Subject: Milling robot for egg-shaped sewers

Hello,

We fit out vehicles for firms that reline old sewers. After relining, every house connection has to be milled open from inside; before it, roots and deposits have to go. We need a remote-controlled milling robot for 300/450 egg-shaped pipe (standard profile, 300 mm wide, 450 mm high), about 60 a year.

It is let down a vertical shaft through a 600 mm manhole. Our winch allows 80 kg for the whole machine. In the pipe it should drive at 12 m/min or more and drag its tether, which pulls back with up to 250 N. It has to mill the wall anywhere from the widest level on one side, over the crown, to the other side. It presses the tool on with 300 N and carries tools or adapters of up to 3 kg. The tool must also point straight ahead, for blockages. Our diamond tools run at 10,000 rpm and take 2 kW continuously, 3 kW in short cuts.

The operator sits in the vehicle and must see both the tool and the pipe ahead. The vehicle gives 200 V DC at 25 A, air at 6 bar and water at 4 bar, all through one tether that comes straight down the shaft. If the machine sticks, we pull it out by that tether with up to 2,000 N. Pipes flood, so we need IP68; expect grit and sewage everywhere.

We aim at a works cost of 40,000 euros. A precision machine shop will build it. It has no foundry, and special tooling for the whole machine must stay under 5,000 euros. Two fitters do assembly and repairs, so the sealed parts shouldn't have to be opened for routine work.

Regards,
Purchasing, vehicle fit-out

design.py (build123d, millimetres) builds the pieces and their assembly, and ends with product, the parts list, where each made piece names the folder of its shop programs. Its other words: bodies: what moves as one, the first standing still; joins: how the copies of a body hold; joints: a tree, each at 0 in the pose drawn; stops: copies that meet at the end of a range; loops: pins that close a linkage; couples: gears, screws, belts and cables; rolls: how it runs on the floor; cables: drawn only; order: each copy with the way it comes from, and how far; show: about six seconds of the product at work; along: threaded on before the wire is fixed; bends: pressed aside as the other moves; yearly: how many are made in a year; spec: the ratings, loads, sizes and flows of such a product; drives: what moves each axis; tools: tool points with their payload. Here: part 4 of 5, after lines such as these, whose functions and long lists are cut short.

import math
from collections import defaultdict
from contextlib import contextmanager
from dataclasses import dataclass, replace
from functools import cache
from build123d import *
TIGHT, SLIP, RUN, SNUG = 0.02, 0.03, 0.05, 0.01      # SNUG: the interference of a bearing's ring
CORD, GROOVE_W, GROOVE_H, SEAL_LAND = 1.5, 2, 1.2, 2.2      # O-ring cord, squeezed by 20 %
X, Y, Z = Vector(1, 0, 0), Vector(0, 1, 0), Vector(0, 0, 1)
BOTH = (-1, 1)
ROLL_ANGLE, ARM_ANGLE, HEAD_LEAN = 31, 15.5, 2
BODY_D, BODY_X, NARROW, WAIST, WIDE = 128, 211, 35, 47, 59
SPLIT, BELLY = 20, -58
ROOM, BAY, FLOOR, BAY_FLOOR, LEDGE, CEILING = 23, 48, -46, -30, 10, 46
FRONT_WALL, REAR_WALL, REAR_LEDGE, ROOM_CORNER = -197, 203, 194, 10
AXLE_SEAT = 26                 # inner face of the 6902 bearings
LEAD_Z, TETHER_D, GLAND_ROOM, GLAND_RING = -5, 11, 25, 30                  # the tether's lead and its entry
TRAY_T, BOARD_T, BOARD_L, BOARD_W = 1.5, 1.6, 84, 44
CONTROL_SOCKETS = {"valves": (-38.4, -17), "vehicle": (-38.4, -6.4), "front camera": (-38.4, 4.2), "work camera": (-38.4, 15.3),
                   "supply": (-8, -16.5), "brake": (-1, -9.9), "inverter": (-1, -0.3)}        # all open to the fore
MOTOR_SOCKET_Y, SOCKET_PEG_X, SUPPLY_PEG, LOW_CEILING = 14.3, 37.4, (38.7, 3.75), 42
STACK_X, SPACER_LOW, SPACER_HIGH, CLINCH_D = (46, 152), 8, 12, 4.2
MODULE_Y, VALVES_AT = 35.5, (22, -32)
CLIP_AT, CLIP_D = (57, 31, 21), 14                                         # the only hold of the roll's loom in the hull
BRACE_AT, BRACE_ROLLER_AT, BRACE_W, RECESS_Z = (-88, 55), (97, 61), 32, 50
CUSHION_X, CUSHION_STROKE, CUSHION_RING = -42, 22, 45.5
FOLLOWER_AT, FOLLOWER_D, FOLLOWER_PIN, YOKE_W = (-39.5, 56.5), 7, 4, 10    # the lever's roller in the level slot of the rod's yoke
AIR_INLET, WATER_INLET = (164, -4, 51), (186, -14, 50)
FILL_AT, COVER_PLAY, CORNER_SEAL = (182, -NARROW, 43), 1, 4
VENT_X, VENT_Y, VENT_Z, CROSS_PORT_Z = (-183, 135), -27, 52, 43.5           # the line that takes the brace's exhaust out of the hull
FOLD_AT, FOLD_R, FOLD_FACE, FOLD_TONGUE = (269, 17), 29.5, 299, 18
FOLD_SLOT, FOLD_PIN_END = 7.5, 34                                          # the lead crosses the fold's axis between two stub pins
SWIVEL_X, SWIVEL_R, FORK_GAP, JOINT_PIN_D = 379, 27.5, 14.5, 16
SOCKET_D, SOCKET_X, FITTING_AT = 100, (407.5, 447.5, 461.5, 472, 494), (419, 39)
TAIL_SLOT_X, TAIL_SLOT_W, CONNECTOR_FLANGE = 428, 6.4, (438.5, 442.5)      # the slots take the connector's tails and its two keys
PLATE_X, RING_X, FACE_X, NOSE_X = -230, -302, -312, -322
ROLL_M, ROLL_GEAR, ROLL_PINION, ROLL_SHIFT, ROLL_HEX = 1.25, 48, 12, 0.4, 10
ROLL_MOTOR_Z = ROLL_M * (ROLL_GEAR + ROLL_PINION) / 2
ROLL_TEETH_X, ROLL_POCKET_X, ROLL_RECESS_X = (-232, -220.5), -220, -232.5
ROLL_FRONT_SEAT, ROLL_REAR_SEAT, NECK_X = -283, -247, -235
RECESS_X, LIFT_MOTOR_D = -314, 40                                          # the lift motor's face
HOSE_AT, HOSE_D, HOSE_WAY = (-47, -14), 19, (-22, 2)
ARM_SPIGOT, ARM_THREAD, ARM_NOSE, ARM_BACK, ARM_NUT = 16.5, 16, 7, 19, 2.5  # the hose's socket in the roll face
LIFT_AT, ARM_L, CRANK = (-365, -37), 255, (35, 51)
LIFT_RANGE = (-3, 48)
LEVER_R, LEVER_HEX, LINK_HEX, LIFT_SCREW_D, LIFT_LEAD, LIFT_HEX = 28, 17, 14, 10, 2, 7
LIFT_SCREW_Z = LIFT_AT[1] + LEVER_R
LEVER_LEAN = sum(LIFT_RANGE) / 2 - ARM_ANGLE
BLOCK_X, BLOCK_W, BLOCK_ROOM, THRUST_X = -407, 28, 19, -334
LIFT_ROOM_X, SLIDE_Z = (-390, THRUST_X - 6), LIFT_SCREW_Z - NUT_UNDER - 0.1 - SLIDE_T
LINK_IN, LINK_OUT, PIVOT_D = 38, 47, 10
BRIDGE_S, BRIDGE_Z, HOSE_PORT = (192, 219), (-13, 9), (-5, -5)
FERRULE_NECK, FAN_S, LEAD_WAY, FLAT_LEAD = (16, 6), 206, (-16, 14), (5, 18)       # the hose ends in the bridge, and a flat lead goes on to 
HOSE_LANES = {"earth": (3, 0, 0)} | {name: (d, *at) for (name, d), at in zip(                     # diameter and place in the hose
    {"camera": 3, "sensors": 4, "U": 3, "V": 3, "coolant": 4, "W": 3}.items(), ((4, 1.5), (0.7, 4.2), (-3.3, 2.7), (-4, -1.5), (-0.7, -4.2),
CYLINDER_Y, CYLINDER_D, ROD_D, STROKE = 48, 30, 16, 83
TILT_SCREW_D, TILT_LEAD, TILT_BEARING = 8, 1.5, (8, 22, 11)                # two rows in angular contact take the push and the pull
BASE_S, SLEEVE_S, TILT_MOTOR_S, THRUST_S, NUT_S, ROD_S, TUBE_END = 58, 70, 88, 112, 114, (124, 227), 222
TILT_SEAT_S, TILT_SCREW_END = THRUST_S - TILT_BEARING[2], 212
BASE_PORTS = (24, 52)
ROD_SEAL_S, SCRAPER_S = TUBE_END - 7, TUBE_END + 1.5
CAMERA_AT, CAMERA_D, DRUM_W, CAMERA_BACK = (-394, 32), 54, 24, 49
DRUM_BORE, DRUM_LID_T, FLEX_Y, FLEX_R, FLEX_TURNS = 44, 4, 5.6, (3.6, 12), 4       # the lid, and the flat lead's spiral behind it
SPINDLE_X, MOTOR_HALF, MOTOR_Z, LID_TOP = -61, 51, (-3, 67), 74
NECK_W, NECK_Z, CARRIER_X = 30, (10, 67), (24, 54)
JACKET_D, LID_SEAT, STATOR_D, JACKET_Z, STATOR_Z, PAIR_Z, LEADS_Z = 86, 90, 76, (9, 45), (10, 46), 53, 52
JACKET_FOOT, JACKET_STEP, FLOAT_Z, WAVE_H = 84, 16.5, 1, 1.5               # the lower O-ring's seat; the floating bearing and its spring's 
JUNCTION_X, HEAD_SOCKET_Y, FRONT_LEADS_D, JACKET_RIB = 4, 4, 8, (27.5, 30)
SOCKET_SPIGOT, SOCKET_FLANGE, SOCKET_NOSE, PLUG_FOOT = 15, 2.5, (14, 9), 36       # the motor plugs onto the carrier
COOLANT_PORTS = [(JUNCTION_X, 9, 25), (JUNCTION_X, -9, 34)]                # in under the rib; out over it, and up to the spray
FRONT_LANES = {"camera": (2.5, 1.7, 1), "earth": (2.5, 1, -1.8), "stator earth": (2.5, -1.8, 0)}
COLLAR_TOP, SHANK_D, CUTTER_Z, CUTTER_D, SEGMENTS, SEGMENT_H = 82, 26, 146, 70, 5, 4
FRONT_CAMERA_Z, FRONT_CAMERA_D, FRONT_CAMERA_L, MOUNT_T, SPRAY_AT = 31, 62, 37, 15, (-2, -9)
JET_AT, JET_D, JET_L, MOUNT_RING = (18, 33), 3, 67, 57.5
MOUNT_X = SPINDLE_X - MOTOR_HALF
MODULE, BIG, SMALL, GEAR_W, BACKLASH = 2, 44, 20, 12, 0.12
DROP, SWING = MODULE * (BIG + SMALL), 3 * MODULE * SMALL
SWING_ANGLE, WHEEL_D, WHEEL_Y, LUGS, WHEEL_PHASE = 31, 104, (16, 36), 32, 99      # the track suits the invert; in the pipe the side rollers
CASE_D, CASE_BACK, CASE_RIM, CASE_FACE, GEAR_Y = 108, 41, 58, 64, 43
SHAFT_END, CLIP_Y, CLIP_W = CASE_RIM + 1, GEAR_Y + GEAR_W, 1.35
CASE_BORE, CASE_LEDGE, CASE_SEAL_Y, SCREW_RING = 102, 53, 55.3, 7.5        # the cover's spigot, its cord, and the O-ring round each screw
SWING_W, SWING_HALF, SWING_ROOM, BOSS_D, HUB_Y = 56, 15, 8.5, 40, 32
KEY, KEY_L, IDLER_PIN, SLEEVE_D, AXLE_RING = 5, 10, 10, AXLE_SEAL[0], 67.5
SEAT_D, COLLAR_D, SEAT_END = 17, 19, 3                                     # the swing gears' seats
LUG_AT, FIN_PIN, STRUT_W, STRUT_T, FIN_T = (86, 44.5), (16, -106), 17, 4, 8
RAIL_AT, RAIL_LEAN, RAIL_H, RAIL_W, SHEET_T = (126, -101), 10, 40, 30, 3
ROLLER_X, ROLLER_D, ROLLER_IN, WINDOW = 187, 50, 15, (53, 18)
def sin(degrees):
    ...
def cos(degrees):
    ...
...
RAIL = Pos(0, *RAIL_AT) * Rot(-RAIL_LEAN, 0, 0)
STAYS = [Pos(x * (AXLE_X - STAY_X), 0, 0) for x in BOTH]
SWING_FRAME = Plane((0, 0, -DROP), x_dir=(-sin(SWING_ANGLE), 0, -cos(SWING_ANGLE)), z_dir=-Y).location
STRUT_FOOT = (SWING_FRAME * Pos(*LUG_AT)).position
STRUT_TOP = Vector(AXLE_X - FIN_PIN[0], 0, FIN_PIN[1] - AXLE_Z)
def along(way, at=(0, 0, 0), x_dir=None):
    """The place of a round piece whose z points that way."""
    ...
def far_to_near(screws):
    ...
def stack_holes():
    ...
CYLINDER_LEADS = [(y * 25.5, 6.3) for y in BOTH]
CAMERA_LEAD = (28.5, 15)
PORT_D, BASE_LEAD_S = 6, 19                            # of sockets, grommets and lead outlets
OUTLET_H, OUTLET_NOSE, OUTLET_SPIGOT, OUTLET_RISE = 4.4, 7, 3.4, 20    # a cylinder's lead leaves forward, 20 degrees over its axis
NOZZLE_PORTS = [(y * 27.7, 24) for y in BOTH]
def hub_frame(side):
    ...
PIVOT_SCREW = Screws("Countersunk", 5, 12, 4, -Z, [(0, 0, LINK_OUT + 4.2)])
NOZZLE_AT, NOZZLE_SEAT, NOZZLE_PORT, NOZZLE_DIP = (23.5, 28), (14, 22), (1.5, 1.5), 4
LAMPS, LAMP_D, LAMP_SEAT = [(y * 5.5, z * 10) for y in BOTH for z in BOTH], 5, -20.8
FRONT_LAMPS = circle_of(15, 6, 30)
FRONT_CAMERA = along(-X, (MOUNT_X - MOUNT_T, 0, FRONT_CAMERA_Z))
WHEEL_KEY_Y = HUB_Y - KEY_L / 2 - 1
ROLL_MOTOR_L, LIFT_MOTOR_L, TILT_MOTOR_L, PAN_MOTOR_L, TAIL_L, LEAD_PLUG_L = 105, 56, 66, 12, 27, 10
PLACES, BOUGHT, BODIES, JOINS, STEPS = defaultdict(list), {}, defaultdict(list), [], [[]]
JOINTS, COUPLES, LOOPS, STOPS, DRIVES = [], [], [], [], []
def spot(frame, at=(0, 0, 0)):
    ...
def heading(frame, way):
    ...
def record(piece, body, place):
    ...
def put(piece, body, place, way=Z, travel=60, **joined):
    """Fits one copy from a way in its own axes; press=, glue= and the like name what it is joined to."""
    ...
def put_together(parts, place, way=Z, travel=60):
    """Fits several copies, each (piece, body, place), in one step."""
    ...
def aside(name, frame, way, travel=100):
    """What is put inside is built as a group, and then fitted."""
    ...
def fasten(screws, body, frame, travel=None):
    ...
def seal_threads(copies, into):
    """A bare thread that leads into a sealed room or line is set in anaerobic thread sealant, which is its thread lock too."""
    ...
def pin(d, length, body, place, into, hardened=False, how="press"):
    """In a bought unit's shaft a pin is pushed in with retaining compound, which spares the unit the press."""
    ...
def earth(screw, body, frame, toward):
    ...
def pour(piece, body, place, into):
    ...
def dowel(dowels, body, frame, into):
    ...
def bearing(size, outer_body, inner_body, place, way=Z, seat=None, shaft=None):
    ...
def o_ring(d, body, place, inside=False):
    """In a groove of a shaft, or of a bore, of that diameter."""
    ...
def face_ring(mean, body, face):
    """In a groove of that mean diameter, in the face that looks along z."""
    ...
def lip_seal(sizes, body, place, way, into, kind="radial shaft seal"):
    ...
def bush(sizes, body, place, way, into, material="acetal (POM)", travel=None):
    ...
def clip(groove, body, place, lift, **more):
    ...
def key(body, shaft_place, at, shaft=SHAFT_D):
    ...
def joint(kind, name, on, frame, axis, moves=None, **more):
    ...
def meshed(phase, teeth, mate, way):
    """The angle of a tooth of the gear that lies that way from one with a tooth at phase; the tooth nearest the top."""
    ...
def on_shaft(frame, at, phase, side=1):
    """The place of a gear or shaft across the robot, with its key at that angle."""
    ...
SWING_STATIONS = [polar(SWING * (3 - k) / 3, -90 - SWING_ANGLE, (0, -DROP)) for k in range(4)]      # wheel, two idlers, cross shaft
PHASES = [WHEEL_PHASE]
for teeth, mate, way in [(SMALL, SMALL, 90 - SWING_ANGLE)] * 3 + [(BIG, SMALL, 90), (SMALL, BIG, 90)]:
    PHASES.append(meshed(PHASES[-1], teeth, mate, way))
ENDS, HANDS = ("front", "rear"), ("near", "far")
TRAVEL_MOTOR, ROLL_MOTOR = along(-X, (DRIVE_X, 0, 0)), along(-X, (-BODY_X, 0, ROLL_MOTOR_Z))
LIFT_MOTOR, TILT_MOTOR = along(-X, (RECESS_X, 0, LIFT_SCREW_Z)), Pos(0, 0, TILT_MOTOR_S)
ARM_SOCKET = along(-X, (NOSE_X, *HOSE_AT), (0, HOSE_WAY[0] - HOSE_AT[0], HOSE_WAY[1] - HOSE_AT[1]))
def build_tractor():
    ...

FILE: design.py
def build_roll_module():
    angle = meshed(ROLL_ANGLE, ROLL_GEAR, ROLL_PINION, 90)
    spun = (0, cos(angle), sin(angle))
    with aside("front plate", BODY, -X, 140):
        plate = put("Front plate", "frame", BODY)
        dowel(PLATE_DOWELS, "frame", BODY, plate)
        put("Plate cord", "frame", BODY, X)
        bush((12, 14, 6), "frame", BODY * along(X, (ROLL_POCKET_X, 0, ROLL_MOTOR_Z)), -Z, plate, "sintered bronze")
        motor, output = put_together([("Roll motor", "frame", BODY * ROLL_MOTOR), ("Roll motor shaft", "roll pinion", BODY * along(-X, (-BODY_X, 0, ROLL_MOTOR_Z), spun))], BODY, X)
        fasten(ROLL_MOTOR_SCREWS, "frame", BODY)
        pinion = put("Roll pinion", "roll pinion", BODY * along(-X, (0, 0, ROLL_MOTOR_Z), spun))
    fasten(PLATE_SCREWS, "frame", BODY)
    fasten(PLATE_LOW_SCREWS, "frame", BODY)
    put("Roll cord", "frame", BODY, -X)
    with aside("roll module", BODY, -X):
        housing = put("Roll housing", "frame", BODY)
        dowel(ROLL_DOWELS, "frame", BODY, housing)
        bush((10, 12, 10), "frame", BODY * along(-X, (ROLL_RECESS_X, 0, ROLL_MOTOR_Z)), -Z, housing, "sintered bronze")
        bearing("6814", "frame", "turret", BODY * along(-X, (ROLL_FRONT_SEAT, 0, 0)), Z, housing)
        lip_seal((75, 90, 8), "frame", BODY * along(-X, (ROLL_FRONT_SEAT - 10.2, 0, 0)), Z, housing, "duo radial shaft seal, two sprung lips back to back, pressure type for 5 bar,")
        with aside("roll drum", ROLL, -X, 90):                                         # its dowels are pressed in on the bench
            drum = put("Roll drum", "turret", ROLL)
            for dowels in (ROLL_GEAR_DOWELS, FACE_DOWELS):
                dowel(dowels, "turret", ROLL, drum)
        for x in (0, 7):
            bearing("6809", "frame", "turret", BODY * along(X, (ROLL_REAR_SEAT + x, 0, 0)), Z, housing, drum)
        gear = put("Roll gear", "turret", ROLL, X)
        fasten(ROLL_GEAR_SCREWS, "turret", ROLL)
        bush((20, 22, 25), "turret", ROLL * along(-X, (ROLL_TEETH_X[1], 0, 0)), -Z, gear)          # a smooth liner for the loom
    fasten(ROLL_SCREWS, "frame", BODY)
    joint("hinge", "rotate", "frame", BODY * Pos(ROLL_FRONT_SEAT, 0, 0), X, "turret", range=[-200 - ROLL_ANGLE, 200 - ROLL_ANGLE])
    joint("hinge", "roll pinion", "frame", BODY * ROLL_MOTOR, -Z)
    COUPLES.append({"follows": "roll pinion", "drive": "rotate", "ratio": -ROLL_GEAR / ROLL_PINION, "between": [pinion, gear]})
    DRIVES.append({"joint": "rotate", "by": [motor, output], "rated": 60, "peak": 70, "speed": 18, "brake": True})      # 15.5 and 18 N m x 48/12 x 0.97


def build_cover():
    with aside("tray", BODY, Z):
        deck = BODY * Pos(0, 0, LEDGE)
        tray = put("Tray", "frame", deck)
        clinched = [("Low standoff", "frame", deck * Pos(*at)) for at in stack_holes()] + [("Clinch nut", "frame", deck * along(-Z, (x, y, 0))) for x, y, _ in VALVE_SCREWS.points]
        JOINS.extend([copy, tray, "press"] for copy in put_together(clinched, deck, -Z, 12))
        upper = SPACER_LOW + BOARD_T + SPACER_HIGH
        put_together([("Drive board", "frame", deck * Pos(x, 0, SPACER_LOW)) for x in STACK_X], deck, Z, 20)
        put_together([("High standoff", "frame", deck * Pos(*at, upper - SPACER_HIGH)) for at in stack_holes()], deck, Z, 10)
        put_together([(board, "frame", deck * Pos(x, 0, upper)) for board, x in zip(("Drive board", "Control board"), STACK_X)], deck, Z, 20)
        fasten(Screws("Cap", 3, 6, BOARD_T, -Z, [(*at, upper + BOARD_T) for at in stack_holes()]), "frame", deck)
        put("Valve island", "frame", deck * Pos(*VALVES_AT, TRAY_T))
        fasten(VALVE_SCREWS, "frame", BODY)
    fasten(TRAY_SCREWS, "frame", BODY)
    put("Loom clip", "frame", BODY, Z, 40)
    fasten(CLIP_SCREW, "frame", BODY)
    put("Cover cord", "frame", BODY, Z, 50)
    for side in BOTH:
        pour("Corner seal", "frame", BODY * Pos(-BODY_X, side * (ROOM + SEAL_LAND), SPLIT), "Housing-1")
    with aside("cover", BODY, [X * 0.8 * COVER_PLAY, Z * 100]):
        cover = put("Top cover", "frame", BODY)
        put("Hose stub", "frame", BODY * along(Y, (VENT_X[1], -ROOM - 2, CROSS_PORT_Z)), Z, 12, glue=cover)
        with aside("cushion", BODY, -Z):
            STEPS[-1].append({"put": [record("Brace cushion", "frame", BODY), record("Cushion piston", "cushion", BODY)]})
            cushion, piston = STEPS[-1][0]["put"]
            face_ring(CUSHION_RING, "frame", BODY * Pos(CUSHION_X, 0, CEILING))
        fasten(CUSHION_SCREWS, "frame", BODY)
        put("Brace yoke", "cushion", BODY * Pos(CUSHION_X, 0, 0), Z, 30)
        hinge, push = (BODY * along(Y, (x, 0, z)) for x, z in (BRACE_AT, FOLLOWER_AT))
        put("Brace follower", "brace follower", push * Pos(0, 0, -YOKE_W / 2), Z, 10.5)
        with aside("brace", BODY, Z):
            lever = put("Brace lever", "brace", BODY)
            roller = BODY * along(Y, (BRACE_ROLLER_AT[0], 0, BRACE_ROLLER_AT[1]))
            put("Brace roller", "brace roller", roller, [Vector(heading(roller.inverse(), Z * 40))])
            pin(6, 32, "brace", roller * Pos(0, 0, -16), lever)
        pin(5, 45, "frame", hinge * Pos(0, 0, -22.5), cover, hardened=True)
        pin(FOLLOWER_PIN, BRACE_W, "brace", push * Pos(0, 0, -BRACE_W / 2), lever, hardened=True)
        for elbow, (x, y, z) in (("Air inlet", AIR_INLET), ("Elbow", WATER_INLET)):
            put(elbow, "frame", BODY * Pos(x, y, z))
            put("Banjo", "frame", BODY * along(-Z, (x, y, LOW_CEILING), -X), Z, 30)
        put("Fill valve", "frame", BODY * along(-Y, FILL_AT), Z, 12)
        valve = put("Vent valve", "frame", BODY * along(-Y, (VENT_X[0], 4.5 - NARROW, CROSS_PORT_Z)), Z, 8)
        plugs = fasten(Screws("Set", 4, 4, 0, Y, [(VENT_X[1], 0.5 - NARROW, CROSS_PORT_Z)]), "frame", BODY)
        seal_threads([valve, *plugs], cover)                                           # Vent valve and Set screw M4x4, thread lock and sealant
        for screws in (COVER_PLUG, TUBE_SCREWS):
            fasten(screws, "frame", BODY)
    for screws in (COVER_DRAW_SCREWS, COVER_SCREWS, COVER_END_SCREWS):
        fasten(screws, "frame", BODY, 35)
    for x, about in zip(VENT_X, (0, 180)):
        put("Elbow", "frame", BODY * Pos(x, VENT_Y, VENT_Z) * Rot(0, 0, about))
    joint("slide", "cushion", "frame", BODY * Pos(CUSHION_X, 0, CEILING), Z, range=[0, CUSHION_STROKE])
    joint("hinge", "brace", "frame", hinge, -Z)
    joint("hinge", "brace roller", "brace", roller, Z)
    joint("hinge", "brace follower", "brace", push, Z)
    LOOPS.append({"between": ["cushion", "brace follower"], "type": "slot", "at": spot(push), "axis": [0, 1, 0], "along": [1, 0, 0]})
    STOPS.extend({"joint": "cushion", "at": at, "between": [piston, cushion]} for at in (0, CUSHION_STROKE))
    DRIVES.append({"joint": "cushion", "by": [cushion, piston], "rated": 950, "peak": 1250, "speed": 25})      # at 6 and 8 bar


def build_cable_joint():
    fold, swivel = BODY * along(Y, (FOLD_AT[0], 0, FOLD_AT[1])), BODY * Pos(SWIVEL_X, 0, 0)
    with aside("cable joint", BODY, X):
        block = put("Joint block", "joint block", BODY)
        for side in BOTH:
            bush((16, 18, 10), "joint block", fold * along(Z * side, (0, 0, side * (FOLD_TONGUE - 10))), Z, block)
        put("Swivel pin", "joint block", swivel * Pos(0, 0, FORK_GAP - 6), -Z, 40)
        put("Joint lid", "joint block", BODY)
        fasten(SWIVEL_SCREW, "joint block", BODY)
        fasten(JOINT_LID_SCREW, "joint block", BODY)
        with aside("socket", BODY, -Z):
            socket = put("Socket housing", "socket", BODY)
            for side in BOTH:
                bush((16, 18, 6), "socket", swivel * along(Z * side, (0, 0, side * (FORK_GAP - 6.5))), Z, socket)
                put("Banjo", "socket", BODY * along(X, (TAIL_SLOT_X, side * FITTING_AT[1], 0), -Y * side), Z, 30)
            for piece in ("Connector", "Socket ring", "Bumper ring"):
                put(piece, "socket", BODY, X)
            for piece, x in (("Bumper sleeve", SOCKET_X[2]), ("Washer M4", SOCKET_X[3])):
                put_together([(piece, "socket", BODY * along(X, (x, *at[1:]))) for at in SOCKET_SCREWS.points], BODY, X, 30)
            fasten(SOCKET_SCREWS, "socket", BODY)
            put("Socket cap", "socket", BODY, X)
            fasten(CAP_LOCK, "socket", BODY)
            for fitting, side in zip(("Air fitting", "Push-in fitting"), BOTH):
                put(fitting, "socket", BODY * Pos(FITTING_AT[0], side * FITTING_AT[1], 4))
        with aside("joint sole", BODY, -Z):
            sole = put("Joint sole", "joint block", BODY)
            put("Swivel pin", "joint block", swivel * along(-Z, (0, 0, 6 - FORK_GAP)), -Z, 30, press=sole)
        fasten(JOINT_SCREWS, "joint block", BODY)
    put("Swivel pin", "frame", fold * Pos(0, 0, -FOLD_PIN_END), Z, 90, press="Rear block-1")
    put("Fold pin", "frame", fold, Z, 50, press="Rear block-1")
    joint("hinge", "fold", "frame", fold, -Z, "joint block", range=[0, 90.8])
    joint("hinge", "swivel", "joint block", swivel, Z, "socket", range=[-47, 47], holds_by="load")
    STOPS.append({"joint": "fold", "at": 0, "between": [sole, "Rear sole-1"]})


def build_lift():
    shaft_frame = ROLL * Pos(LIFT_AT[0], 0, LIFT_AT[1])
    lever_frame = shaft_frame * Rot(0, -LEVER_LEAN, 0)
    nut_frame = shaft_frame * Pos(-LEVER_R * sin(LEVER_LEAN) / cos(LEVER_LEAN), 0, LEVER_R)
    screw_frame = ROLL * Pos(0, 0, LIFT_SCREW_Z)
    hose = ROLL * along(-X, (NOSE_X, *HOSE_AT), x_dir=(0, -cos(25), -sin(25)))
    put("Face cord", "turret", ROLL, -X)
    with aside("roll face", ROLL, -X):
        face = put("Roll face", "turret", ROLL)
        for side in BOTH:
            bush((8, 10, 10), "turret", ROLL * along(Y * side, (LUG_PIVOT[0], side * (CYLINDER_Y - 5), LUG_PIVOT[1])), Z, face)
        motor, output = put_together([("Lift motor", "turret", ROLL * LIFT_MOTOR), ("Lift motor shaft", "lift screw", ROLL * LIFT_MOTOR)], ROLL, X)
        fasten(LIFT_MOTOR_SCREWS, "turret", ROLL)
        for at in (*CYLINDER_LEADS, CAMERA_LEAD):
            put("Lead socket", "turret", ROLL * along(-X, (NOSE_X, *at), Z), Z, 30)
        with aside("arm socket", ROLL, X):
            put("Arm socket", "turret", ROLL * ARM_SOCKET)
            o_ring(ARM_SPIGOT - RUN, "turret", ROLL * ARM_SOCKET * Pos(0, 0, (NOSE_X - RECESS_X) / 2))
        put("Socket nut", "turret", hose, Z, 20)
        for at in NOZZLE_PORTS:
            put("Tube grommet", "turret", ROLL * along(-X, (NOSE_X, *at)), Z, 30, glue=face)
        with aside("lift drive", ROLL, -X):
            housing = put("Lift housing", "turret", ROLL)
            for side in BOTH:
                put("Lift bush", "turret", shaft_frame * along(Y * side), Z, 20, press=housing)
            lever = put("Lift lever", "arm", lever_frame, [Vector(heading(lever_frame.inverse() * ROLL, Z * 70))])
            put("Lift slide", "turret", ROLL * Pos(0, 0, SLIDE_Z), Z, 30, glue=housing)
            with aside("lift nut", lever_frame, Z, 40):
                nut = put("Lift nut", "lift nut", nut_frame)
                for side in BOTH:
                    put("Lift shoe", "lift shoes", nut_frame * Rot(0, -LEVER_LEAN, 0) * along(Y * side), Z, 12)
            bush((12, 14, 6), "turret", screw_frame * along(X, (LIFT_ROOM_X[1], 0, 0)), Z, housing, "sintered bronze", 30)
            bearing("AXK1226", "turret", "lift screw", screw_frame * along(X, (THRUST_X, 0, 0)), Z)
            screw = put("Lift screw", "lift screw", screw_frame, X, 90)
            bearing("AXK1226", "turret", "lift screw", screw_frame * along(-X, (NOSE_X, 0, 0)), -Z)
            put("Lift cord", "turret", ROLL, Z, 20)
            put("Lift lid", "turret", ROLL, Z, 20)
            fasten(LIFT_LID_SCREWS, "turret", ROLL)
            put("Block cord", "turret", ROLL, X, 20)
        fasten(BLOCK_SCREWS, "turret", ROLL)
        fasten(BLOCK_LOW_SCREWS, "turret", ROLL)
    fasten(FACE_SCREWS, "turret", ROLL, 110)                                           # the sockets' pigtails are drawn through the liner as the face goes on
    for at in (*CYLINDER_LEADS, CAMERA_LEAD):                                          # each is plugged in before its unit is fastened
        put("Lead plug", "turret", ROLL * along(-X, (NOSE_X, *at)), Z, 4.5)
    build_work_camera()
    tail = put("Hose tail", "turret", hose)
    put("Hose clamp", "turret", hose * Pos(0, 0, 8), Z, 30, clamp=tail)                # it squeezes the hose, which is drawn as a cable, onto the tail
    for hand, side in zip(HANDS[::-1], (1, -1)):
        with aside("lift shaft", ROLL, Y * side):
            shaft = put("Lift shaft", "arm", lever_frame * along(Y * side))
            o_ring(20, "arm", shaft_frame * along(Y * side, (0, side * 26, 0)))
        with aside("link", ARM, Y * side):
            link = put(f"Link {hand}", "arm", ARM)
            bush((10, 12, 9), "arm", ARM * along(Y * side, (-ARM_L, side * LINK_IN, 0)), Z, link)
        JOINS.extend([shaft, hub, "press"] for hub in (lever, link))
        put("Hub cap", "arm", ARM * hub_frame(side), Z, 30)
        for screws in (HUB_SCREW, HUB_CAP_SCREWS):
            fasten(screws, "arm", ARM * hub_frame(side))
        if side > 0:
            put("Arm bridge", "arm", ARM)
        fasten(BRIDGE_SCREWS if side > 0 else far_to_near(BRIDGE_SCREWS), "arm", ARM)
    put("Hose ferrule", "arm", ARM, -Z, 30)
    put("Lead guard", "arm", ARM, -Z, 30)
    fasten(LEAD_GUARD_SCREWS, "arm", ARM)
    fasten(BRIDGE_PLUG, "arm", ARM)
    joint("hinge", "lift", "turret", shaft_frame, Y, "arm", range=[angle - ARM_ANGLE for angle in LIFT_RANGE], after={"near rod": 0})
    joint("slide", "lift nut", "turret", nut_frame, X)
    joint("hinge", "lift screw", "turret", screw_frame * Pos(THRUST_X, 0, 0), X)
    joint("slide", "lift shoes", "arm", nut_frame * Rot(0, -LEVER_LEAN, 0), Z)
    LOOPS.append({"between": ["lift shoes", "lift nut"], "at": spot(nut_frame), "axis": heading(ROLL, Y)})
    COUPLES.append({"follows": "lift screw", "drive": "lift nut", "ratio": -360 / LIFT_LEAD, "between": [screw, nut]})
    # 7 N m on Tr10x2 give 4,800 N even at a friction of 0.2, 28 from the shaft; fork, nut and bearings bear the 8,900 N of a stall at 0.1.
    # There is no brake: the screw locks itself
    DRIVES.append({"joint": "lift", "by": [motor, output], "rated": 110, "peak": 135, "speed": 3.4, "brake": True})


def pivot(at):
    place = HEAD * Pos(at[0], 0, at[1])
    put("Pivot pin", "head", place * along(Y), -Z, 110)
    for side in BOTH:
        put("Pivot cap", "head", place * along(Y * side), Z, 20)
        fasten(PIVOT_SCREW, "head", place * along(Y * side))


def cylinder_frame(side):
    way = CYLINDER_WAY.normalized()
    return ROLL * along(way, (LUG_PIVOT[0], side * CYLINDER_Y, LUG_PIVOT[1]), x_dir=(Y * side).cross(way))


def outlet_frame(side):
    return cylinder_frame(side) * along(-Y, (0, -CYLINDER_D / 2, BASE_LEAD_S), (side * sin(OUTLET_RISE), 0, cos(OUTLET_RISE)))


def build_tilt():
    with aside("head", HEAD, -X):
        build_head()
    pivot((0, 0))
    joint("hinge", "head", "arm", HEAD, -Y)
    for hand, side in zip(HANDS, BOTH):
        frame = cylinder_frame(side)
        barrel, rod_body, screw_body = f"{hand} cylinder", f"{hand} rod", f"{hand} screw"
        with aside("cylinder", frame, [Z * 26, Y * 60]):
            put("Cylinder tube", barrel, frame)
            with aside("screw drive", frame, -Z, 170):
                holder = put("Motor sleeve", barrel, frame)
                motor, output = put_together([("Tilt motor", barrel, frame * TILT_MOTOR), ("Tilt motor shaft", screw_body, frame * TILT_MOTOR)], frame, -Z)
                fasten(TILT_MOTOR_SCREWS, barrel, frame)
                with aside("tilt screw", frame, Z):
                    screw = put("Tilt screw", screw_body, frame)
                    bearing("30-8", barrel, screw_body, frame * Pos(0, 0, TILT_SEAT_S), -Z, holder, screw)
                    put("Lock nut M8", screw_body, frame * Pos(0, 0, TILT_SEAT_S - 4), -Z, 10)
                base = put("Cylinder base", barrel, frame, -Z, 80)                      # motor, sleeve and base are screwed in as one, so the lead isn't wrung
                put("Lead outlet", barrel, outlet_frame(side), Z, 10, glue=base)
                o_ring(27, barrel, frame * Pos(0, 0, BASE_S + GROOVE_W / 2))
            plugs = put_together([("Screw plug", barrel, frame * along(Y, (0, CYLINDER_D / 2 - 0.3, s))) for s in BASE_PORTS], frame, Y, 10)
            seal_threads(plugs, base)                                                  # Screw plug, thread lock and sealant
            with aside("rod", frame, Z, 130):
                rod = put("Cylinder rod", rod_body, frame)
                nut = put("Tilt nut", rod_body, frame, -Z)
            with aside("gland", frame, Z):
                gland = put("Cylinder gland", barrel, frame)
                o_ring(ROD_D, barrel, frame * Pos(0, 0, ROD_SEAL_S), inside=True)
                lip_seal((ROD_D, 22, 3), barrel, frame * Pos(0, 0, SCRAPER_S), Z, gland, "rod scraper")
                o_ring(22.9, barrel, frame * along(-Z, (0, 0, TUBE_END - GROOVE_W / 2)))
            with aside("rod eye", frame, Z):
                eye = put("Rod eye", rod_body, frame)
                seal_threads([eye], rod)                                               # Rod eye, thread lock and sealant: the rod is hollow
                put("Lock nut M12", rod_body, frame * Pos(0, 0, ROD_S[1]), -Z, 30)
                bush((10, 12, 16), rod_body, frame * along(Y, (0, NECK_W + 0.6 - CYLINDER_Y, CYLINDER_L)), -Z, eye)
        put("Shoulder screw", barrel, frame * along(Y, (0, 10.8, 0)), Z, 30)
        joint("hinge", barrel, "turret", frame, Y * side)
        joint("slide", rod_body, barrel, frame * Pos(0, 0, TUBE_END), Z, **({"range": [0, STROKE], "after": {"lift": 0}} if side < 0 else {}))
        joint("hinge", screw_body, barrel, frame * Pos(0, 0, THRUST_S), Z)
        LOOPS.append({"between": [rod_body, "head"], "at": spot(frame, (0, -9, CYLINDER_L)), "axis": heading(ROLL, Y)})
        COUPLES.append({"follows": screw_body, "drive": rod_body, "ratio": -360 / TILT_LEAD, "between": [screw, nut]})
        # 0.8 N m on Tr8x1.5 give 800 N; with the arm raised the controller ends the stroke at HEAD_LIMIT. There is no brake: the screw locks itself
        DRIVES.append({"joint": rod_body, "by": [motor, output], "rated": 600, "peak": 800, "speed": 5, "brake": True})
        if side < 0:
            STOPS.extend({"joint": rod_body, "at": at, "between": [nut, other]} for at, other in ((0, screw), (STROKE, gland)))
    pivot(CRANK)


def build_work_camera():
    put("Camera holder", "turret", ROLL, -X, 100)
    fasten(HOLDER_SCREWS, "turret", ROLL, 100)
    with aside("work camera", CAMERA, [-X * 20, Z * 80]):
        body = put("Camera body", "turret", CAMERA)
        with aside("camera drum", CAMERA, -X):
            drum = put("Camera drum", "camera", CAMERA)
            lens = CAMERA * along(-X, (-24.5, 0, 0))
            put("Work camera module", "camera", lens, [-Z * 6, Vector(heading(lens.inverse() * CAMERA, Y * 30))], glue=drum)
            put("Work window", "camera", lens, Z, 10, glue=drum)
            for at in LAMPS:
                put("Lamp", "camera", CAMERA * along(-X, (LAMP_SEAT, *at)), Z, 10, glue=drum)
            motor, hub = put_together([("Pan motor", "camera", CAMERA), ("Pan motor hub", "turret", CAMERA * along(-Y))], CAMERA, Y)
            fasten(DRUM_SCREWS, "camera", CAMERA)
            with aside("drum lid", CAMERA, Y):
                put("Drum lid", "camera", CAMERA, press=drum)
                o_ring(DRUM_BORE, "camera", CAMERA * along(-Y, (0, (DRUM_W - DRUM_LID_T) / 2, 0)))
            for side in BOTH:
                o_ring(6 + 2 * GROOVE_H, "camera", CAMERA * along(Y * side, (0, side * (DRUM_W / 2 - 0.9), 0)))
        put("Camera pin", "turret", CAMERA * along(-Y), Z, 30, glue=body)
        put("Hollow pin", "turret", CAMERA * along(Y), Z, 30)
        fasten(CAMERA_PIN_SCREWS, "turret", CAMERA)
        with aside("wiper", CAMERA, Z):
            plate = put("Wiper plate", "turret", CAMERA)
            put("Wiper lip", "turret", CAMERA, -Z, glue=plate)
            for side in BOTH:
                nozzle = CAMERA * along(X, (0, side * NOZZLE_AT[0], NOZZLE_AT[1]), (0, -side * cos(NOZZLE_DIP), -sin(NOZZLE_DIP)))
                put("Camera nozzle", "turret", nozzle, -Z, 30, glue=plate)
                put("Push-in fitting", "turret", nozzle * Pos(0, 0, 42), Z, 20)
        fasten(WIPER_SCREWS, "turret", CAMERA)
    fasten(CAMERA_SCREWS, "turret", CAMERA)
    fasten(CAMERA_LOCK, "turret", CAMERA)
    joint("hinge", "camera", "turret", CAMERA, Y, range=[-135, 160])
    DRIVES.append({"joint": "camera", "by": [motor, hub], "rated": 0.3, "peak": 0.3, "speed": 60})

def build_head():
    axis = HEAD * Pos(SPINDLE_X, 0, 0)
    dowel(CARRIER_DOWELS, "head", HEAD, put("Head carrier", "head", HEAD))
    put("Head plug", "head", HEAD, -X)
    fasten(CARRIER_PLUG, "head", HEAD)
    fasten(HEAD_PLUG_SCREWS, "head", HEAD, 50)
    with aside("cutter motor", HEAD, -X):
        housing = put("Motor housing", "head", HEAD)
        put("Wave spring", "head", axis * Pos(0, 0, FLOAT_Z - WAVE_H), Z, 80)
        with aside("stator", HEAD, Z):
            jacket = put("Water jacket", "head", axis)
            o_ring(JACKET_FOOT - RUN, "head", axis * along(-Z, (0, 0, JACKET_Z[0] + 4)))
            o_ring(JACKET_D - RUN, "head", axis * Pos(0, 0, JACKET_Z[1] - 4))
            stator = put("Stator", "head", axis, press=jacket)
        JOINS.append([jacket, housing, "glue"])
        with aside("head socket", HEAD, X):
            put("Head socket", "head", HEAD)
            o_ring(SOCKET_SPIGOT - RUN, "head", HEAD * along(-X, (JUNCTION_X - 4, HEAD_SOCKET_Y, LEADS_Z)))
            o_ring(SOCKET_NOSE[0] - RUN, "head", HEAD * along(X, (JUNCTION_X + 5.5, HEAD_SOCKET_Y, LEADS_Z)))
        fasten(HEAD_SOCKET_SCREWS, "head", HEAD, 30)
        with aside("motor lid", HEAD, Z):
            lid = put("Motor lid", "head", HEAD)
            o_ring(LID_SEAT - RUN, "head", axis * along(-Z, (0, 0, MOTOR_Z[1] - 3)))
            pair = [bearing("7903", "head", "spindle", axis * Pos(0, 0, PAIR_Z + z), -Z) for z in (7, 0)]
            put("Bearing retainer", "head", HEAD, -Z)
            fasten(RETAINER_SCREWS, "head", HEAD)
            lip_seal((22, 32, 5), "head", axis * Pos(0, 0, LID_TOP - 5), Z, lid, "grease-packed double-lip shaft seal")
            with aside("rotor", HEAD, -Z):
                spindle = put("Spindle", "spindle", axis)
                rotor = put("Rotor", "spindle", axis * Pos(0, 0, STATOR_Z[0] + 4), -Z, press=spindle)
                bearing("6001", "head", "spindle", axis * Pos(0, 0, FLOAT_Z), -Z, shaft=spindle)      # pressed on by its inner ring; its outer ring floats
            JOINS.extend([ring, spindle, "press"] for ring in pair)
            seal_threads([put("Slinger collar", "spindle", axis)], spindle)            # Slinger collar, thread lock and sealant: the thread passes under the lip seal
        fasten(LID_SCREWS, "head", HEAD)
        seal_threads(fasten(COOLANT_PLUG, "head", HEAD), housing)                      # Set screw M5x4, thread lock and sealant
        put("Elbow", "head", HEAD * along(X, COOLANT_PORTS[0], -Z))
        earth(HEAD_EARTH_SCREW, "head", HEAD, Y)
        pour("Motor potting", "head", HEAD * Pos(MOUNT_X + 7, 0, LEADS_Z), housing)
        o_ring(JET_D + 2 * GROOVE_H, "head", HEAD * along(-X, (MOUNT_X + GROOVE_W / 2, *JET_AT)))
        spray = HEAD * Pos(*SPRAY_AT, MOTOR_Z[1]) * Rot(0, 0, SPRAY_TURN)
        put_together([(piece, "head", spray) for piece in ("Spray elbow", "Tool spray")], spray)
        fasten(SPRAY_SCREW, "head", HEAD)
    fasten(CARRIER_SCREWS, "head", HEAD)
    with aside("front camera", HEAD, -X):
        frame, nose = HEAD * FRONT_CAMERA, FRONT_CAMERA_L
        body = put("Front camera body", "head", frame)
        put("Front camera module", "head", frame * Pos(0, 0, nose - 2), -Z, glue=body)
        put("Front window", "head", frame * Pos(0, 0, nose - 2), Z, 10, glue=body)
        for at in FRONT_LAMPS:
            put("Lamp", "head", frame * Pos(*at, nose - 3.5), Z, 10, glue=body)
        put("Water jet", "head", frame * Pos(JET_AT[0], FRONT_CAMERA_Z - JET_AT[1], nose + 7 - JET_L) * Rot(0, 0, 174), Z, 60, glue=body)
        with aside("camera mount", HEAD, X):
            put("Camera mount", "head", HEAD)
            face_ring(MOUNT_RING, "head", frame)
            face_ring(MOUNT_RING, "head", HEAD * along(X, (MOUNT_X, 0, FRONT_CAMERA_Z)))
        fasten(FRONT_CAMERA_SCREWS, "head", HEAD)
    fasten(MOUNT_SCREWS, "head", HEAD)
    put("Tool shank", "spindle", axis * Rot(0, 0, -35))
    with aside("cutter", axis, Z):
        crown = axis * Pos(0, 0, CUTTER_Z)
        cutter = put("Cutter", "spindle", crown)
        for k in range(2 * SEGMENTS):              # silver-brazed by induction, not in a furnace
            put("Rim segment" if k % 2 else "Long segment", "spindle", crown * Rot(0, 0, 85 + 180 * k / SEGMENTS), X + Z, 20, braze=cutter)
    joint("hinge", "spindle", "head", axis * Pos(0, 0, MOTOR_Z[1]), Z)
    DRIVES.append({"joint": "spindle", "by": [stator, rotor], "rated": 2.2, "peak": 3.3, "speed": 60000})


def idler(body, on, place):
    with aside("idler", place, Z, 30):
        gear = put("Idler gear", body, place)
        bush((10, 14, 16), body, place * Pos(0, 0, -8), Z, gear, "sintered bronze")
    joint("hinge", body, "frame", place, Vector(heading(place.inverse() * on, Y)))
    return gear


def drop_cases(side):
    for bogie in BOGIES:
        frame = BODY * side * bogie * (Location() if bogie is BOGIES[0] else Rot(0, 0, 180))
        with aside("drop case", frame, Y):
            case = put("Drop case", "frame", frame)
            pin(IDLER_PIN, 25, "frame", frame * along(Y, (0, NARROW, -DROP / 2)), case)
            put("Back cord", "frame", frame, -Y)
            face_ring(AXLE_RING, "frame", frame * along(-Y, (0, NARROW, 0)))
        fasten(CASE_SCREWS, "frame", frame)
        yield frame


def build_swing_arm(end, frame, approach):
    swing, places = frame * SWING_FRAME, [on_shaft(frame, at, phase, -1) for at, phase in zip(SWING_STATIONS, PHASES)]
    bodies, gears = [f"{end} wheels", f"{end} low idler", f"{end} high idler", f"{end} cross shaft"], [None] * 4
    with aside("swing arm", BODY, approach):
        case = put("Swing case", "frame", swing)
        inner = bearing("6902", "frame", bodies[0], places[0] * Pos(0, 0, -SWING_ROOM - 7), Z, case)
        shafts = {}
        for k, piece in ((0, "Wheel shaft"), (3, "Cross shaft")):
            with aside("swing shaft", swing, Z):
                shafts[k] = put(piece, bodies[k], places[k])
                key(bodies[k], places[k], 0, SEAT_D)
                gears[k] = put("Swing gear", bodies[k], places[k], Z, 80, press=shafts[k])
            joint("hinge", bodies[k], "frame", places[k], -Z)
        for k in (1, 2):
            pin(IDLER_PIN, 25, "frame", places[k] * Pos(0, 0, -12.5), case)
            gears[k] = idler(bodies[k], frame, places[k])
        put("Swing cord", "frame", swing)
        with aside("swing lid", swing, Z):
            lid = put("Swing lid", "frame", swing)
            other = bearing("6902", "frame", bodies[0], places[0] * Pos(0, 0, SWING_ROOM), -Z, lid)
        JOINS.extend([ring, shafts[0], "press"] for ring in (inner, other))
        fasten(SWING_SCREWS, "frame", swing)
        for side, half in zip(BOTH, (lid, case)):
            wheel, cross = (on_shaft(frame, SWING_STATIONS[k], PHASES[k], side) for k in (0, 3))
            lip_seal((15, 23, 3), "frame", wheel * Pos(0, 0, SWING_ROOM + 8), Z, half)
            bearing("6902", "frame", bodies[3], cross * Pos(0, 0, AXLE_SEAT), Z, half, shafts[3])
            o_ring(BOSS_D - RUN, "frame", cross * Pos(0, 0, NARROW + 2.5))
            key(bodies[0], wheel, WHEEL_KEY_Y)
            put("Seal sleeve", bodies[3], cross, Z, 30, press=shafts[3])
    COUPLES.extend({"follows": bodies[k], "drive": bodies[k - 1], "ratio": -1, "between": [gears[k], gears[k - 1]]} for k in (1, 2, 3))


def build_undercarriage():
    far = list(drop_cases(SIDES[1]))
    with aside("tie frame", BODY, -Y, 120):
        plate = put("Tie plate", "frame", BODY)
        put("Tie fin", "frame", BODY, -Z, weld=plate)                                  # TIG
        for bogie in BOGIES:
            put("Case block", "frame", BODY * bogie, -Z)
            fasten(TIE_SCREWS, "frame", BODY * bogie)
    for end, bogie in zip(ENDS, BOGIES):
        build_swing_arm(end, BODY * bogie, -Y)
    for frame in far + list(drop_cases(SIDES[0])):
        fasten(CASE_BLOCK_SCREWS, "frame", frame)
    for end, bogie in zip(ENDS, BOGIES):
        frame = BODY * bogie
        for side in BOTH:
            top, low = on_shaft(frame, (0, 0), PHASES[5], side), on_shaft(frame, (0, -DROP), PHASES[3], side)
            gears = []
            for place, body in ((top, f"{end} axle"), (low, f"{end} cross shaft")):
                key(body, place, GEAR_Y + GEAR_W / 2)
                gears.append(put("Drop gear", body, place, Z, 40))
                clip(12, body, place * Pos(0, 0, CLIP_Y), 10)
            body = f"{end} {'left' if (side < 0) == (end == 'front') else 'right'} idler"
            middle = idler(body, frame, on_shaft(frame, (0, -DROP / 2), PHASES[4], side) * Pos(0, 0, GEAR_Y + GEAR_W / 2 + 0.5))
            COUPLES.append({"follows": body, "drive": f"{end} cross shaft", "ratio": -BIG / SMALL, "between": [middle, gears[1]]})
            COUPLES.append({"follows": f"{end} axle", "drive": body, "ratio": -SMALL / BIG, "between": [gears[0], middle]})
            case = frame * SIDES[side > 0]
            for at in CASE_COVER_SCREWS.mouths:
                face_ring(SCREW_RING, "frame", case * along(Y, at))
            with aside("case cover", case, Y, 20):
                put("Case cover", "frame", case)
                put("Case cord", "frame", case, -Y)
            fasten(replace(CASE_COVER_SCREWS, points=[at for at in CASE_COVER_SCREWS.points if at != (side * STAY_X, CASE_FACE, STAY_Z)]), "frame", case)
            put("Strut", "frame", frame * along(Y * side, STRUT_FOOT + Y * side * FIN_T / 2, x_dir=STRUT_TOP - STRUT_FOOT), Z, 4)
        for at in (STRUT_FOOT, STRUT_TOP):
            place = frame * along(-Y, at, x_dir=-Z)
            put("Strut pin", "frame", place, Z, 25)
            clip(6, "frame", place * Pos(0, 0, -FIN_T / 2 - STRUT_T - 0.92), -10, finish="stainless steel")      # it lies in the sewage
        for side in BOTH:
            wheel = on_shaft(frame, SWING_STATIONS[0], WHEEL_PHASE, side)
            with aside("wheel", wheel, Z):
                hub = put("Wheel hub", f"{end} wheels", wheel)
                put("Tyre", f"{end} wheels", wheel, overmould=hub)
                put("Wheel disc", f"{end} wheels", wheel)
                fasten(DISC_SCREWS, f"{end} wheels", wheel)
                fasten(DISC_BUTTONS, f"{end} wheels", wheel)
            fasten(WHEEL_SCREW, f"{end} wheels", wheel)
    for hand, side in zip(HANDS, SIDES):
        flip = far_to_near if hand == "near" else lambda same: same
        dowel(flip(EYE_DOWEL), "frame", BODY, "Housing-1")
        put(f"Lifting eye {hand}", "frame", BODY, flip(EYE_DOWEL).way)
        fasten(flip(EYE_SCREW), "frame", BODY)
        for stay in STAYS:
            put("Rail stay", "frame", BODY * side * stay, Y, 20)
            fasten(STAY_SCREW, "frame", BODY * side * stay)
        rail = BODY * side * RAIL
        with aside("rail", rail, Y):
            channel = put("Side rail", "frame", rail)
            for about in (0, 180):
                for z in BOTH:
                    put("Knee plate", "frame", rail * Rot(0, about, 0) * Pos(0, 0, z * (RAIL_H / 2 - 1.5 * SHEET_T)), -Y, weld=channel)
            put("Clamp plate", "frame", BODY * side)
            fasten(RAIL_SCREWS, "frame", rail)
            for k, x in enumerate(BOTH):
                place, body = rail * Pos(x * ROLLER_X, -ROLLER_IN, 0), f"{hand} roller {k + 1}"
                with aside("roller", place, -Y):
                    put("Roller sleeve", "frame", place)
                    put("Guide roller", body, place)
                put("Washer M8", "frame", place * Pos(0, 0, RAIL_H / 2))
                put("Roller bolt", "frame", place * Pos(0, 0, RAIL_H / 2 + 1.6))
                put("Roller nut", "frame", place * along(-Z, (0, 0, -RAIL_H / 2)))
                joint("hinge", body, "frame", place, Z)
        fasten(CLAMP_SCREWS, "frame", BODY * side)
        for stay in STAYS:
            fasten(STAY_RAIL_SCREWS, "frame", rail * stay)


def copies(piece, shape):
    return [place * shape for place in PLACES[piece]]


for build in (build_tractor, build_roll_module, build_lift, build_tilt, build_cover, build_undercarriage):
    build()


# ================================================================ cables and hoses
def cable(d, finish, *runs):
    """Each run is a body, its frame, and points in that frame."""
    stops = [(body, Vector(spot(frame, at))) for body, frame, *points in runs for at in points]
    legs = [(b - a).normalized() for (_, a), (_, b) in zip(stops, stops[1:])]
    ways = [(a + b).normalized() for a, b in zip(legs[:1] + legs, legs + legs[-1:])]
    return {"d": d, "finish": finish, "through": [[body, list(at), list(way)] for (body, at), way in zip(stops, ways)]}


def hull(*points):
    return "frame", BODY, *points


def turret(*points):
    return "turret", ROLL, *points


def head(*points):
    return "head", HEAD, *points


def in_loom(line, joins=0):
    """A line's lane in the loom, from that station of its way to the end of the drum's liner. It lies loose, and the bend round the cushion is its slack."""
    (dy, dz), way = LOOM_LANES[line], [Vector(at) for at in LOOM_WAY]
    beside = [Z.cross(back - on).normalized() for back, on in zip(way[:1] + way, way[1:] + way[-1:])]
    return hull(*[at + side * dy + Z * dz for at, side in zip(way, beside)][joins:]), turret(*[(x, LINER_Y + dy, dz) for x in (ROLL_TEETH_X[1] + 4, ROLL_TEETH_X[1] - 23)])


def braided(dy=0, dz=0):
    """The way of the arm's hose, or of a line that lies off its middle."""
    y, z = HOSE_AT[0] + dy, HOSE_AT[1] + dz
    return (turret((NOSE_X - TAIL_L, y, z), (-388, y - 7, z + 5), (-420, y - 11, z + 4)),
            ("arm", ARM, (-88, -56 + dy, 14 + dz), (-113, -43 + dy, 19 + dz), (-138, -20 + dy, 9 + dz), (TAIL_L - BRIDGE_S[0], HOSE_PORT[0] + dy, HOSE_PORT[1] + dz)))


def tether(dy=0, dz=0):
    """The way of the tether's lead, or of a core that lies off its middle, from the socket to the gland's inner end."""
    off = lambda *points: [(x, dy, z + dz) for x, z in points]
    return (("socket", BODY, *off((CONNECTOR_FLANGE[0] - 14, 0), (SWIVEL_X, 0))), ("joint block", BODY, *off((350, 0), (332, 1), (312, 7), (292, 16))),
            hull(*off((FOLD_AT[0] + 3, FOLD_AT[1] + 1), (253, 10), (237, 0), (BODY_X + 8, LEAD_Z), (BODY_X, LEAD_Z), (REAR_LEDGE + 1, LEAD_Z))))


def to_arm(line, finish, in_hull, in_drum, joins=0):
    """A pigtail of the arm's socket."""
    return cable(HOSE_LANES[line][0], finish, hull(*in_hull), *in_loom(line, joins), turret(*in_drum), ("turret", ROLL * ARM_SOCKET, (ARM_BACK / 2, *PIGTAILS[line])))


def from_bridge(y):
    return "arm", ARM, *[(-FAN_S - s, y, HOSE_PORT[1]) for s in (0, 2)]


def flex():
    """The work camera's flat lead lies in a loose spiral round the hollow pin; the drum's range winds or unwinds it by less than half a turn."""
    (inner, outer), steps = FLEX_R, 8 * FLEX_TURNS + 4
    spiral = [(u, FLEX_Y, v) for k in range(steps) for u, v in [polar(inner + (outer - inner) * k / steps, 45 * k)]]
    return ("turret", CAMERA, *spiral[:steps // 2]), ("camera", CAMERA, *spiral[steps // 2:], (-outer - 1, FLEX_Y - 1, 2), (-15, 4, 0))


def potted(line):
    """Out of the motor's room, to the front camera's."""
    _, dy, dz = FRONT_LANES[line]
    return [(MOUNT_X + x, dy, LEADS_Z + dz) for x in (7, 4, 0)]


def round_stator(side, first, z):
    return [(*polar(40, side * angle, (SPINDLE_X, 0)), z) for angle in range(first, 160, 22)]


def through_face(y, z):
    return (FACE_X - 2, y, z), (NOSE_X, y, z)


def to_socket(y, z):
    return (FACE_X + 1, y, z), (NOSE_X + 5, y, z)


def from_plug(y, z):
    return (NOSE_X - LEAD_PLUG_L, y, z), (NOSE_X - LEAD_PLUG_L - 2, y, z)


def tilt_loop(side):
    """A cylinder's lead lies in a loop beside the work camera, and bends on 11 mm or more over the cylinder's whole swing."""
    fixed = [(x, side * y, z) for x, y, z in ((-337.5, 26.3, 6.6), (-342, 28.4, 7.3), (-352, 30.8, 5.8), (-364, 31.2, 3), (-375, 31.2, 4), (-384, 31.2, 12.5))]
    swinging = [(OUTLET_NOSE + x, side * drop, OUTLET_H / 2) for x, drop in ((24, 15.5), (19, 5.6), (10.5, 1.1), (2, 0), (0, 0))]
    return turret(*from_plug(*CYLINDER_LEADS[side > 0]), *fixed), (f"{HANDS[side > 0]} cylinder", outlet_frame(side), *swinging)


def in_cylinder(side):
    inner = OUTLET_SPIGOT - CYLINDER_D / 2
    return f"{HANDS[side > 0]} cylinder", cylinder_frame(side), (0, inner, BASE_LEAD_S), (0, inner + 2, BASE_LEAD_S), (0, -2, TILT_MOTOR_S - TILT_MOTOR_L)


def into_nozzle(side):
    return [(CAMERA_AT[0] + x, side * NOZZLE_AT[0], CAMERA_AT[1] + NOZZLE_AT[1]) for x in (57, 48)]


def plug(stack, y, z):
    """From the back of a plug to its socket at a drive board's fore end."""
    edge = STACK_X[stack] - BOARD_L / 2
    return (edge - 5, y, z), (edge + 2, y, z)


def control(socket):
    x, y = CONTROL_SOCKETS[socket]
    return (STACK_X[1] + x - 7, y, SIGNAL), (STACK_X[1] + x - 3, y, SIGNAL)


def lug(screw, toward):
    return [screw.mouths[0] + toward * 8 - screw.way * up for up in (10, 6)]


LOOM_WAY = [(CLIP_AT[0] + 4, *CLIP_AT[1:]), (CLIP_AT[0] - 6, *CLIP_AT[1:]), (10, 33, 23), (-42, 33, 21), (-70, 21, 16), (-96, -4, 13), (-120, -12.6, 11), (-140, -12.6, 10), (-178, -6, 7)]
LINER_Y, LIFT_JOINS, TUBES_JOIN = 1.4, 3, 6
LOOM_LANES = ({"sensors": (0, 0)} | dict(zip(("lift", "far tilt", "work camera", "near tilt", "camera", "earth", "U", "V", "W"), circle_of(5, 9, -40)))
              | {tube: polar(7.8, angle) for tube, angle in (("rinse", 140), ("air", 180), ("coolant", 220))})
PIGTAILS = {"camera": (-7.5, -14.5), "earth": (-4, -15.5), "sensors": (-6, -11), "U": (-0.5, -15.5), "V": (3, -15.5), "W": (6.5, -15.5), "coolant": (6, -11.5)}      # across the socket's back, and along its axis
LOW = LEDGE + SPACER_LOW + BOARD_T + 3.7               # the boards' sockets
HIGH = LOW + SPACER_HIGH + BOARD_T
SIGNAL = HIGH - 2
VALVES_FORE, VALVES_AFT, VALVES_Y = VALVES_AT[0] - 16, VALVES_AT[0] + 16, VALVES_AT[1]
WIRE, EARTH, AIR, WATER = "black rubber", "green and yellow plastic", "#1c9fe0 plastic", "black plastic"
CORES = [("red plastic", -0.5), ("black plastic", 0.5)]

# Supply: 200 V DC, 25 A from the vehicle through the tether; its fuse, insulation monitor and stop contactor are there, and the stop cuts every drive.
# Tether lead: 3 x 2.5 mm2, the bus pair with its common, and two coaxial video lines. It crosses the axes of fold and swivel, so neither changes its length.
# Earth: Connector - earth screw of the Housing - Arm socket - hose - flat lead - Head socket - earth screw of the Motor housing - Stator.
# 200 V rail: Connector - tether lead - Inverter (25 A) - DC link - Converter, which has its own input fuse.
# 24 V rails, each limited by the Converter, with a lead to each board: 14 A for Drive board-3; 12 A for Drive board-1 and -2 and the Control board (fuse 2 A). The bus runs in the same leads.
# 5 V rails: each board's own step-down regulator; the work camera's lamps have one of 15 V.
# Inverter:       cutter motor, 12 A rated and 18 A peak, in three double-insulated cores of 1.5 mm2 and a like earth; Hall sensors and thermistor have a screened lead of their own.
#                 The Control board commands it by a nine-core lead: enable and speed out; tacho, motor temperature and fault back. It drops the enable when the bus is silent for 0.2 s.
# Drive boards:   a shunt in each motor's line; the processor holds the current, and so the torque, to the peaks below.
# Drive board-3:  both travel motors, 6 A peak each, and their encoders; they brake by short circuit.
# Drive board-1:  roll motor and lift motor, 3 A each, with clock and data of their absolute encoders, which keep the ranges through a stop.
# Drive board-2:  both tilt motors, 1.2 A each, with their absolute encoders. A hollow core in each lead lets the cylinder breathe the hull's gas.
# Control board:  the inverter, three valves, the roll motor's brake, both cameras with their lamps, the pan motor and its angle sensor, the hull's pressure sensor, RS-485 to the vehicle.
# Hull gas, 0.8 bar: dry nitrogen through the Fill valve; a drop in pressure warns of a leak.
# Air, 6 bar:   Connector - blue loop - Valve island - Brace cushion, and through a throttle to the work camera's air nozzle; the exhaust leaves by the Vent valve.
# Water, 4 bar: Connector - black loop - Valve island - work camera's nozzle, and - Water jacket - Tool spray, with a branch to the front camera's jet.
# Roll loom: torsion cable rated +-450 degrees on 0.5 m, and polyurethane tube. Only the Loom clip and the Roll face hold it: its leads twist over 340 mm, the tubes and the
#   lift motor's lead over 270. A sweep of +-45 degrees is 130 and 170 degrees a metre; the ends of the range are 590 and 740 of the 900 allowed.
# Hose, cylinders and work camera unplug at the Roll face. From the bridge an armoured flat lead, 5 x 18, goes on to the Head plug, at which the cutter motor comes off.
CABLES = [
    cable(TETHER_D, WIRE, *tether()),
    cable(3, "red plastic", *tether(3, 0), hull((181, 7, -2), (162, 14, 3), (129, 20, 4), (90, 19, -3), (57, 20, -3), (43, 27, 1), (22, MODULE_Y + 2, 2))),
    cable(3, WIRE, *tether(0, 3), hull((178, 4, 0), (164, 8, 2), (128, 15, 6), (90, 17, 2), (58, 18, 0), (38, 25, 1), (22, MODULE_Y - 2, 2))),
    cable(3, EARTH, *tether(0, -3), hull((189, 1, -12), (187, 6, -23), *lug(EARTH_SCREW, Y))),
    cable(4, WIRE, *tether(-3, 0), hull((181, -2, -1), (165, 2, 4), (133, 10, 7), (119, 9, 6), (92, -5, 11), (92, -7, 28), *control("vehicle"))),
    cable(4, WIRE, hull((-17, MODULE_Y - 4, 4), (-17, 29, 4), (-13, 0, 4), (-13, -7, 4), (-17, 4 - MODULE_Y, 4))),
    cable(3, WIRE, hull((-12, MODULE_Y - 3, 6), (17, 28, 9), (41, 17, 4), (80, -4, 10), (92, -2, 20), (106, 1, 35), (115, 1, 39), (125, 1, 39), *control("inverter"))),
    cable(3, WIRE, hull((22, -MODULE_Y, 4), (37, -26, 3), (66, -12, 3), (83, -5, 8), (95, -1, 18), *plug(1, 0, LOW))),
    cable(3, WIRE, hull((22, -MODULE_Y - 3, 4), (42, -28, 0), (62, -18, 2), (82, -15, 10), (95, -18, 21), (106, -21, 35), (118, -19, 40), (126, -18, 41), *control("supply"))),
    cable(3, WIRE, hull((15, 4 - MODULE_Y, 4), (6, -23, 1), (-9, -7, 4), (-10, -1, 16), *plug(0, 0, LOW))),
    cable(4, WIRE, hull((-13, 4 - MODULE_Y, 7), (-12, -21, 7), (-14, -6, 12), (-15, 0, 21), (-10, 1, 32), *plug(0, 0, HIGH))),
    cable(4, WIRE, hull((-8, -10, -8), (-7, -17, 3), (-8, -18, 9), (-14, -16, 23), (-11, -15, 32), *plug(0, -MOTOR_SOCKET_Y, HIGH))),
    cable(4, WIRE, hull((8, 10, -8), (-1, 10, -2), (-12, 11, 8), (-17, 12, 22), (-11, 13, 33), *plug(0, MOTOR_SOCKET_Y, HIGH))),
    cable(4, WIRE, hull(*plug(0, -MOTOR_SOCKET_Y, LOW)[::-1], (-26, -26, 28), (-48, -27, 30), (-67, -22, 31), (-88, -14, 32), (ROLL_MOTOR_L - BODY_X, -6, 33))),
    cable(3, WIRE, hull((VALVES_AFT - 3, VALVES_Y, 32), (52, -29, 34), (81, -23, 35), (98, -18, 35), *control("valves"))),
    cable(2, WIRE, hull(*control("brake")[::-1], (131, -10, 36), (117, -11, 39), (81, -19, 38), (50, -38, 37), (0, -38, 37), (-42, -29, 37), (-66, -21, 38), (-89, -12, 39), (ROLL_MOTOR_L - BODY_X, -6, 39))),
    cable(4, WIRE, hull(*plug(0, MOTOR_SOCKET_Y, LOW)[::-1], (-8, 17, 20), (-22, 38, 14)), *in_loom("lift", LIFT_JOINS), turret((RECESS_X + LIFT_MOTOR_L, 4, -5))),

    cable(3, WIRE, hull(*plug(1, -MOTOR_SOCKET_Y, LOW)[::-1], (89, -9, 29), (84, 12, 27), (78, 23, 25)), *in_loom("near tilt"), turret((-275, 5, 12), (-292, -12, 11), *to_socket(*CYLINDER_LEADS[0]))),
    cable(3, WIRE, hull(*plug(1, MOTOR_SOCKET_Y, LOW)[::-1], (89, 22, 26), (80, 28, 26)), *in_loom("far tilt"), turret((-254, 11, -3), (-285, 24, 0), *to_socket(*CYLINDER_LEADS[1]))),
    cable(3, WIRE, hull(*control("work camera")[::-1], (94, 20, 33), (78, 29, 29)), *in_loom("work camera"), turret((-257, 8, 2), (-290, 22, 12), *to_socket(*CAMERA_LEAD))),
    *[cable(3, WIRE, *tilt_loop(side)) for side in BOTH],
    *[cable(3, WIRE, in_cylinder(side)) for side in BOTH],
    cable(3, WIRE, turret(*from_plug(*CAMERA_LEAD), (-343, 26.3, 16), (-353, 26.4, 20.5), (-363, 28.4, 29)), ("turret", CAMERA, (22, 25.3, 0), (5, 25.3, 0), (0, 22, 0), (0, FLEX_Y, 0))),
    cable(0.3, "#c8862a plastic", *flex()),
    to_arm("U", WIRE, [(22, MODULE_Y - 3, 6), (37, 24, 8), (59, 12, 7), (84, 5, 10), (92, 12, 14), (89, 23, 18), (65, 26, 19)], [(-268, -24, 1), (-292, -22, 2), (-304, -29, -5)]),
    to_arm("V", WIRE, [(22, MODULE_Y, 6), (35, 29, 5), (57, 15, 3), (88, 5, 8), (97, 17, 13), (89, 28, 17), (68, 29, 17)], [(-269, -20, 0), (-292, -23, -3), (-304, -29, -8)]),
    to_arm("W", WIRE, [(22, MODULE_Y + 3, 6), (41, 30, 7), (59, 18, 7), (92, 9, 5), (100, 16, 13), (95, 25, 19), (69, 32, 19)], [(-257, -5, 2), (-273, -20, -3), (-302, -24, -9)]),
    to_arm("earth", EARTH, [*lug(EARTH_SCREW, Y)[::-1], (186, 14, -30), (173, 21, -9), (156, 20, -1), (131, 15, 2), (107, 11, 7), (92, 13, 19), (77, 20, 23)], [(-261, -8, 8), (-278, -14, 9), (-303, -26, 1)]),
    to_arm("sensors", WIRE, [(-12, MODULE_Y, 2), (10, 19, 2), (48, 12, 7), (89, 0, 9), (100, 8, 16), (97, 21, 22), (72, 29, 22)], [(-268, -3, 10), (-291, -15, 13), (-307, -31, 6)]),
    to_arm("camera", WIRE, [*control("front camera")[::-1], (95, 8, 32), (78, 21, 28)], [(-267, -6, 12), (-276, -12, 14), (-302, -25, 5)]),
    to_arm("coolant", WATER, [(VALVES_FORE, VALVES_Y - 4, 15), (-23, -40, 21), (-41, -32, 14), (-77, -14, 11), (-96, -13, 8)], [(-262, -20, -5), (-281, -21, -17), (-300, -22, -18)], TUBES_JOIN),
    *[cable(d, {"earth": EARTH, "coolant": WATER}.get(line, WIRE), *braided(dy, dz)) for line, (d, dy, dz) in HOSE_LANES.items()],
    cable(FLAT_LEAD[0], "#8a8880 plastic", from_bridge(HOSE_PORT[0]), head(*[(x, HOSE_PORT[0], z) for x, z in ((38, -16), (21, -21), (9, -13.5), (8.7, 6), (17.5, 22), (18.5, PLUG_FOOT - 2), (18.5, PLUG_FOOT))])),
    cable(4, WATER, from_bridge(COOLANT_PORTS[0][1]), head(*[(x, COOLANT_PORTS[0][1], z) for x, z in ((38.5, -16), (21, -21.5), (9, -14.5), (7.5, 1.5), *[(JUNCTION_X + 4.5, COOLANT_PORTS[0][2] - below) for below in (15, 6)])])),
    *[cable(2.2, WIRE, head((JUNCTION_X - 8, HEAD_SOCKET_Y + dy, LEADS_Z - 3), (SPINDLE_X + 44, HEAD_SOCKET_Y + dy, LEADS_Z - 3), (SPINDLE_X + 33, HEAD_SOCKET_Y + dy, STATOR_Z[1]))) for dy in (-3.3, -1.1, 1.1, 3.3)],
    cable(2.5, WIRE, head((JUNCTION_X - 8, HEAD_SOCKET_Y - 2, LEADS_Z + 3), (-14, 3, 55), *round_stator(1, 22, LEADS_Z + 3), (-101, 3, 53), *potted("camera"),
                          (-122, 1, 51), (-130, 1, 47), (MOUNT_X - MOUNT_T - 18, 0, FRONT_CAMERA_Z + 7))),
    cable(2.5, EARTH, head((JUNCTION_X - 8, HEAD_SOCKET_Y + 2, LEADS_Z), (-15, 6, 52), *round_stator(1, 22, LEADS_Z - 2), (-102, 2, 50), *potted("earth"),
                           (-123, 0, 47), (-132, -5, 38), (-132, -6, 36), *lug(HEAD_EARTH_SCREW, Y))),
    cable(2.5, EARTH, head((SPINDLE_X - 32, -12, STATOR_Z[1]), (-98, -8, 48), *potted("stator earth"), (-125, -4, 49), (-135, -10, 36), (-133, -12, 31), *lug(HEAD_EARTH_SCREW, Y))),
    *[cable(0.8, core, ("camera", CAMERA, (-15, off, 3), (-10.3, off - 1, 2))) for core, off in CORES],
    *[cable(0.8, core, ("camera", CAMERA, (-15, 0.8 * y + off, 0.4 * z), (-14, y + off, 0.9 * z), (LAMP_SEAT, y + off, z))) for y, z in LAMPS for core, off in CORES],
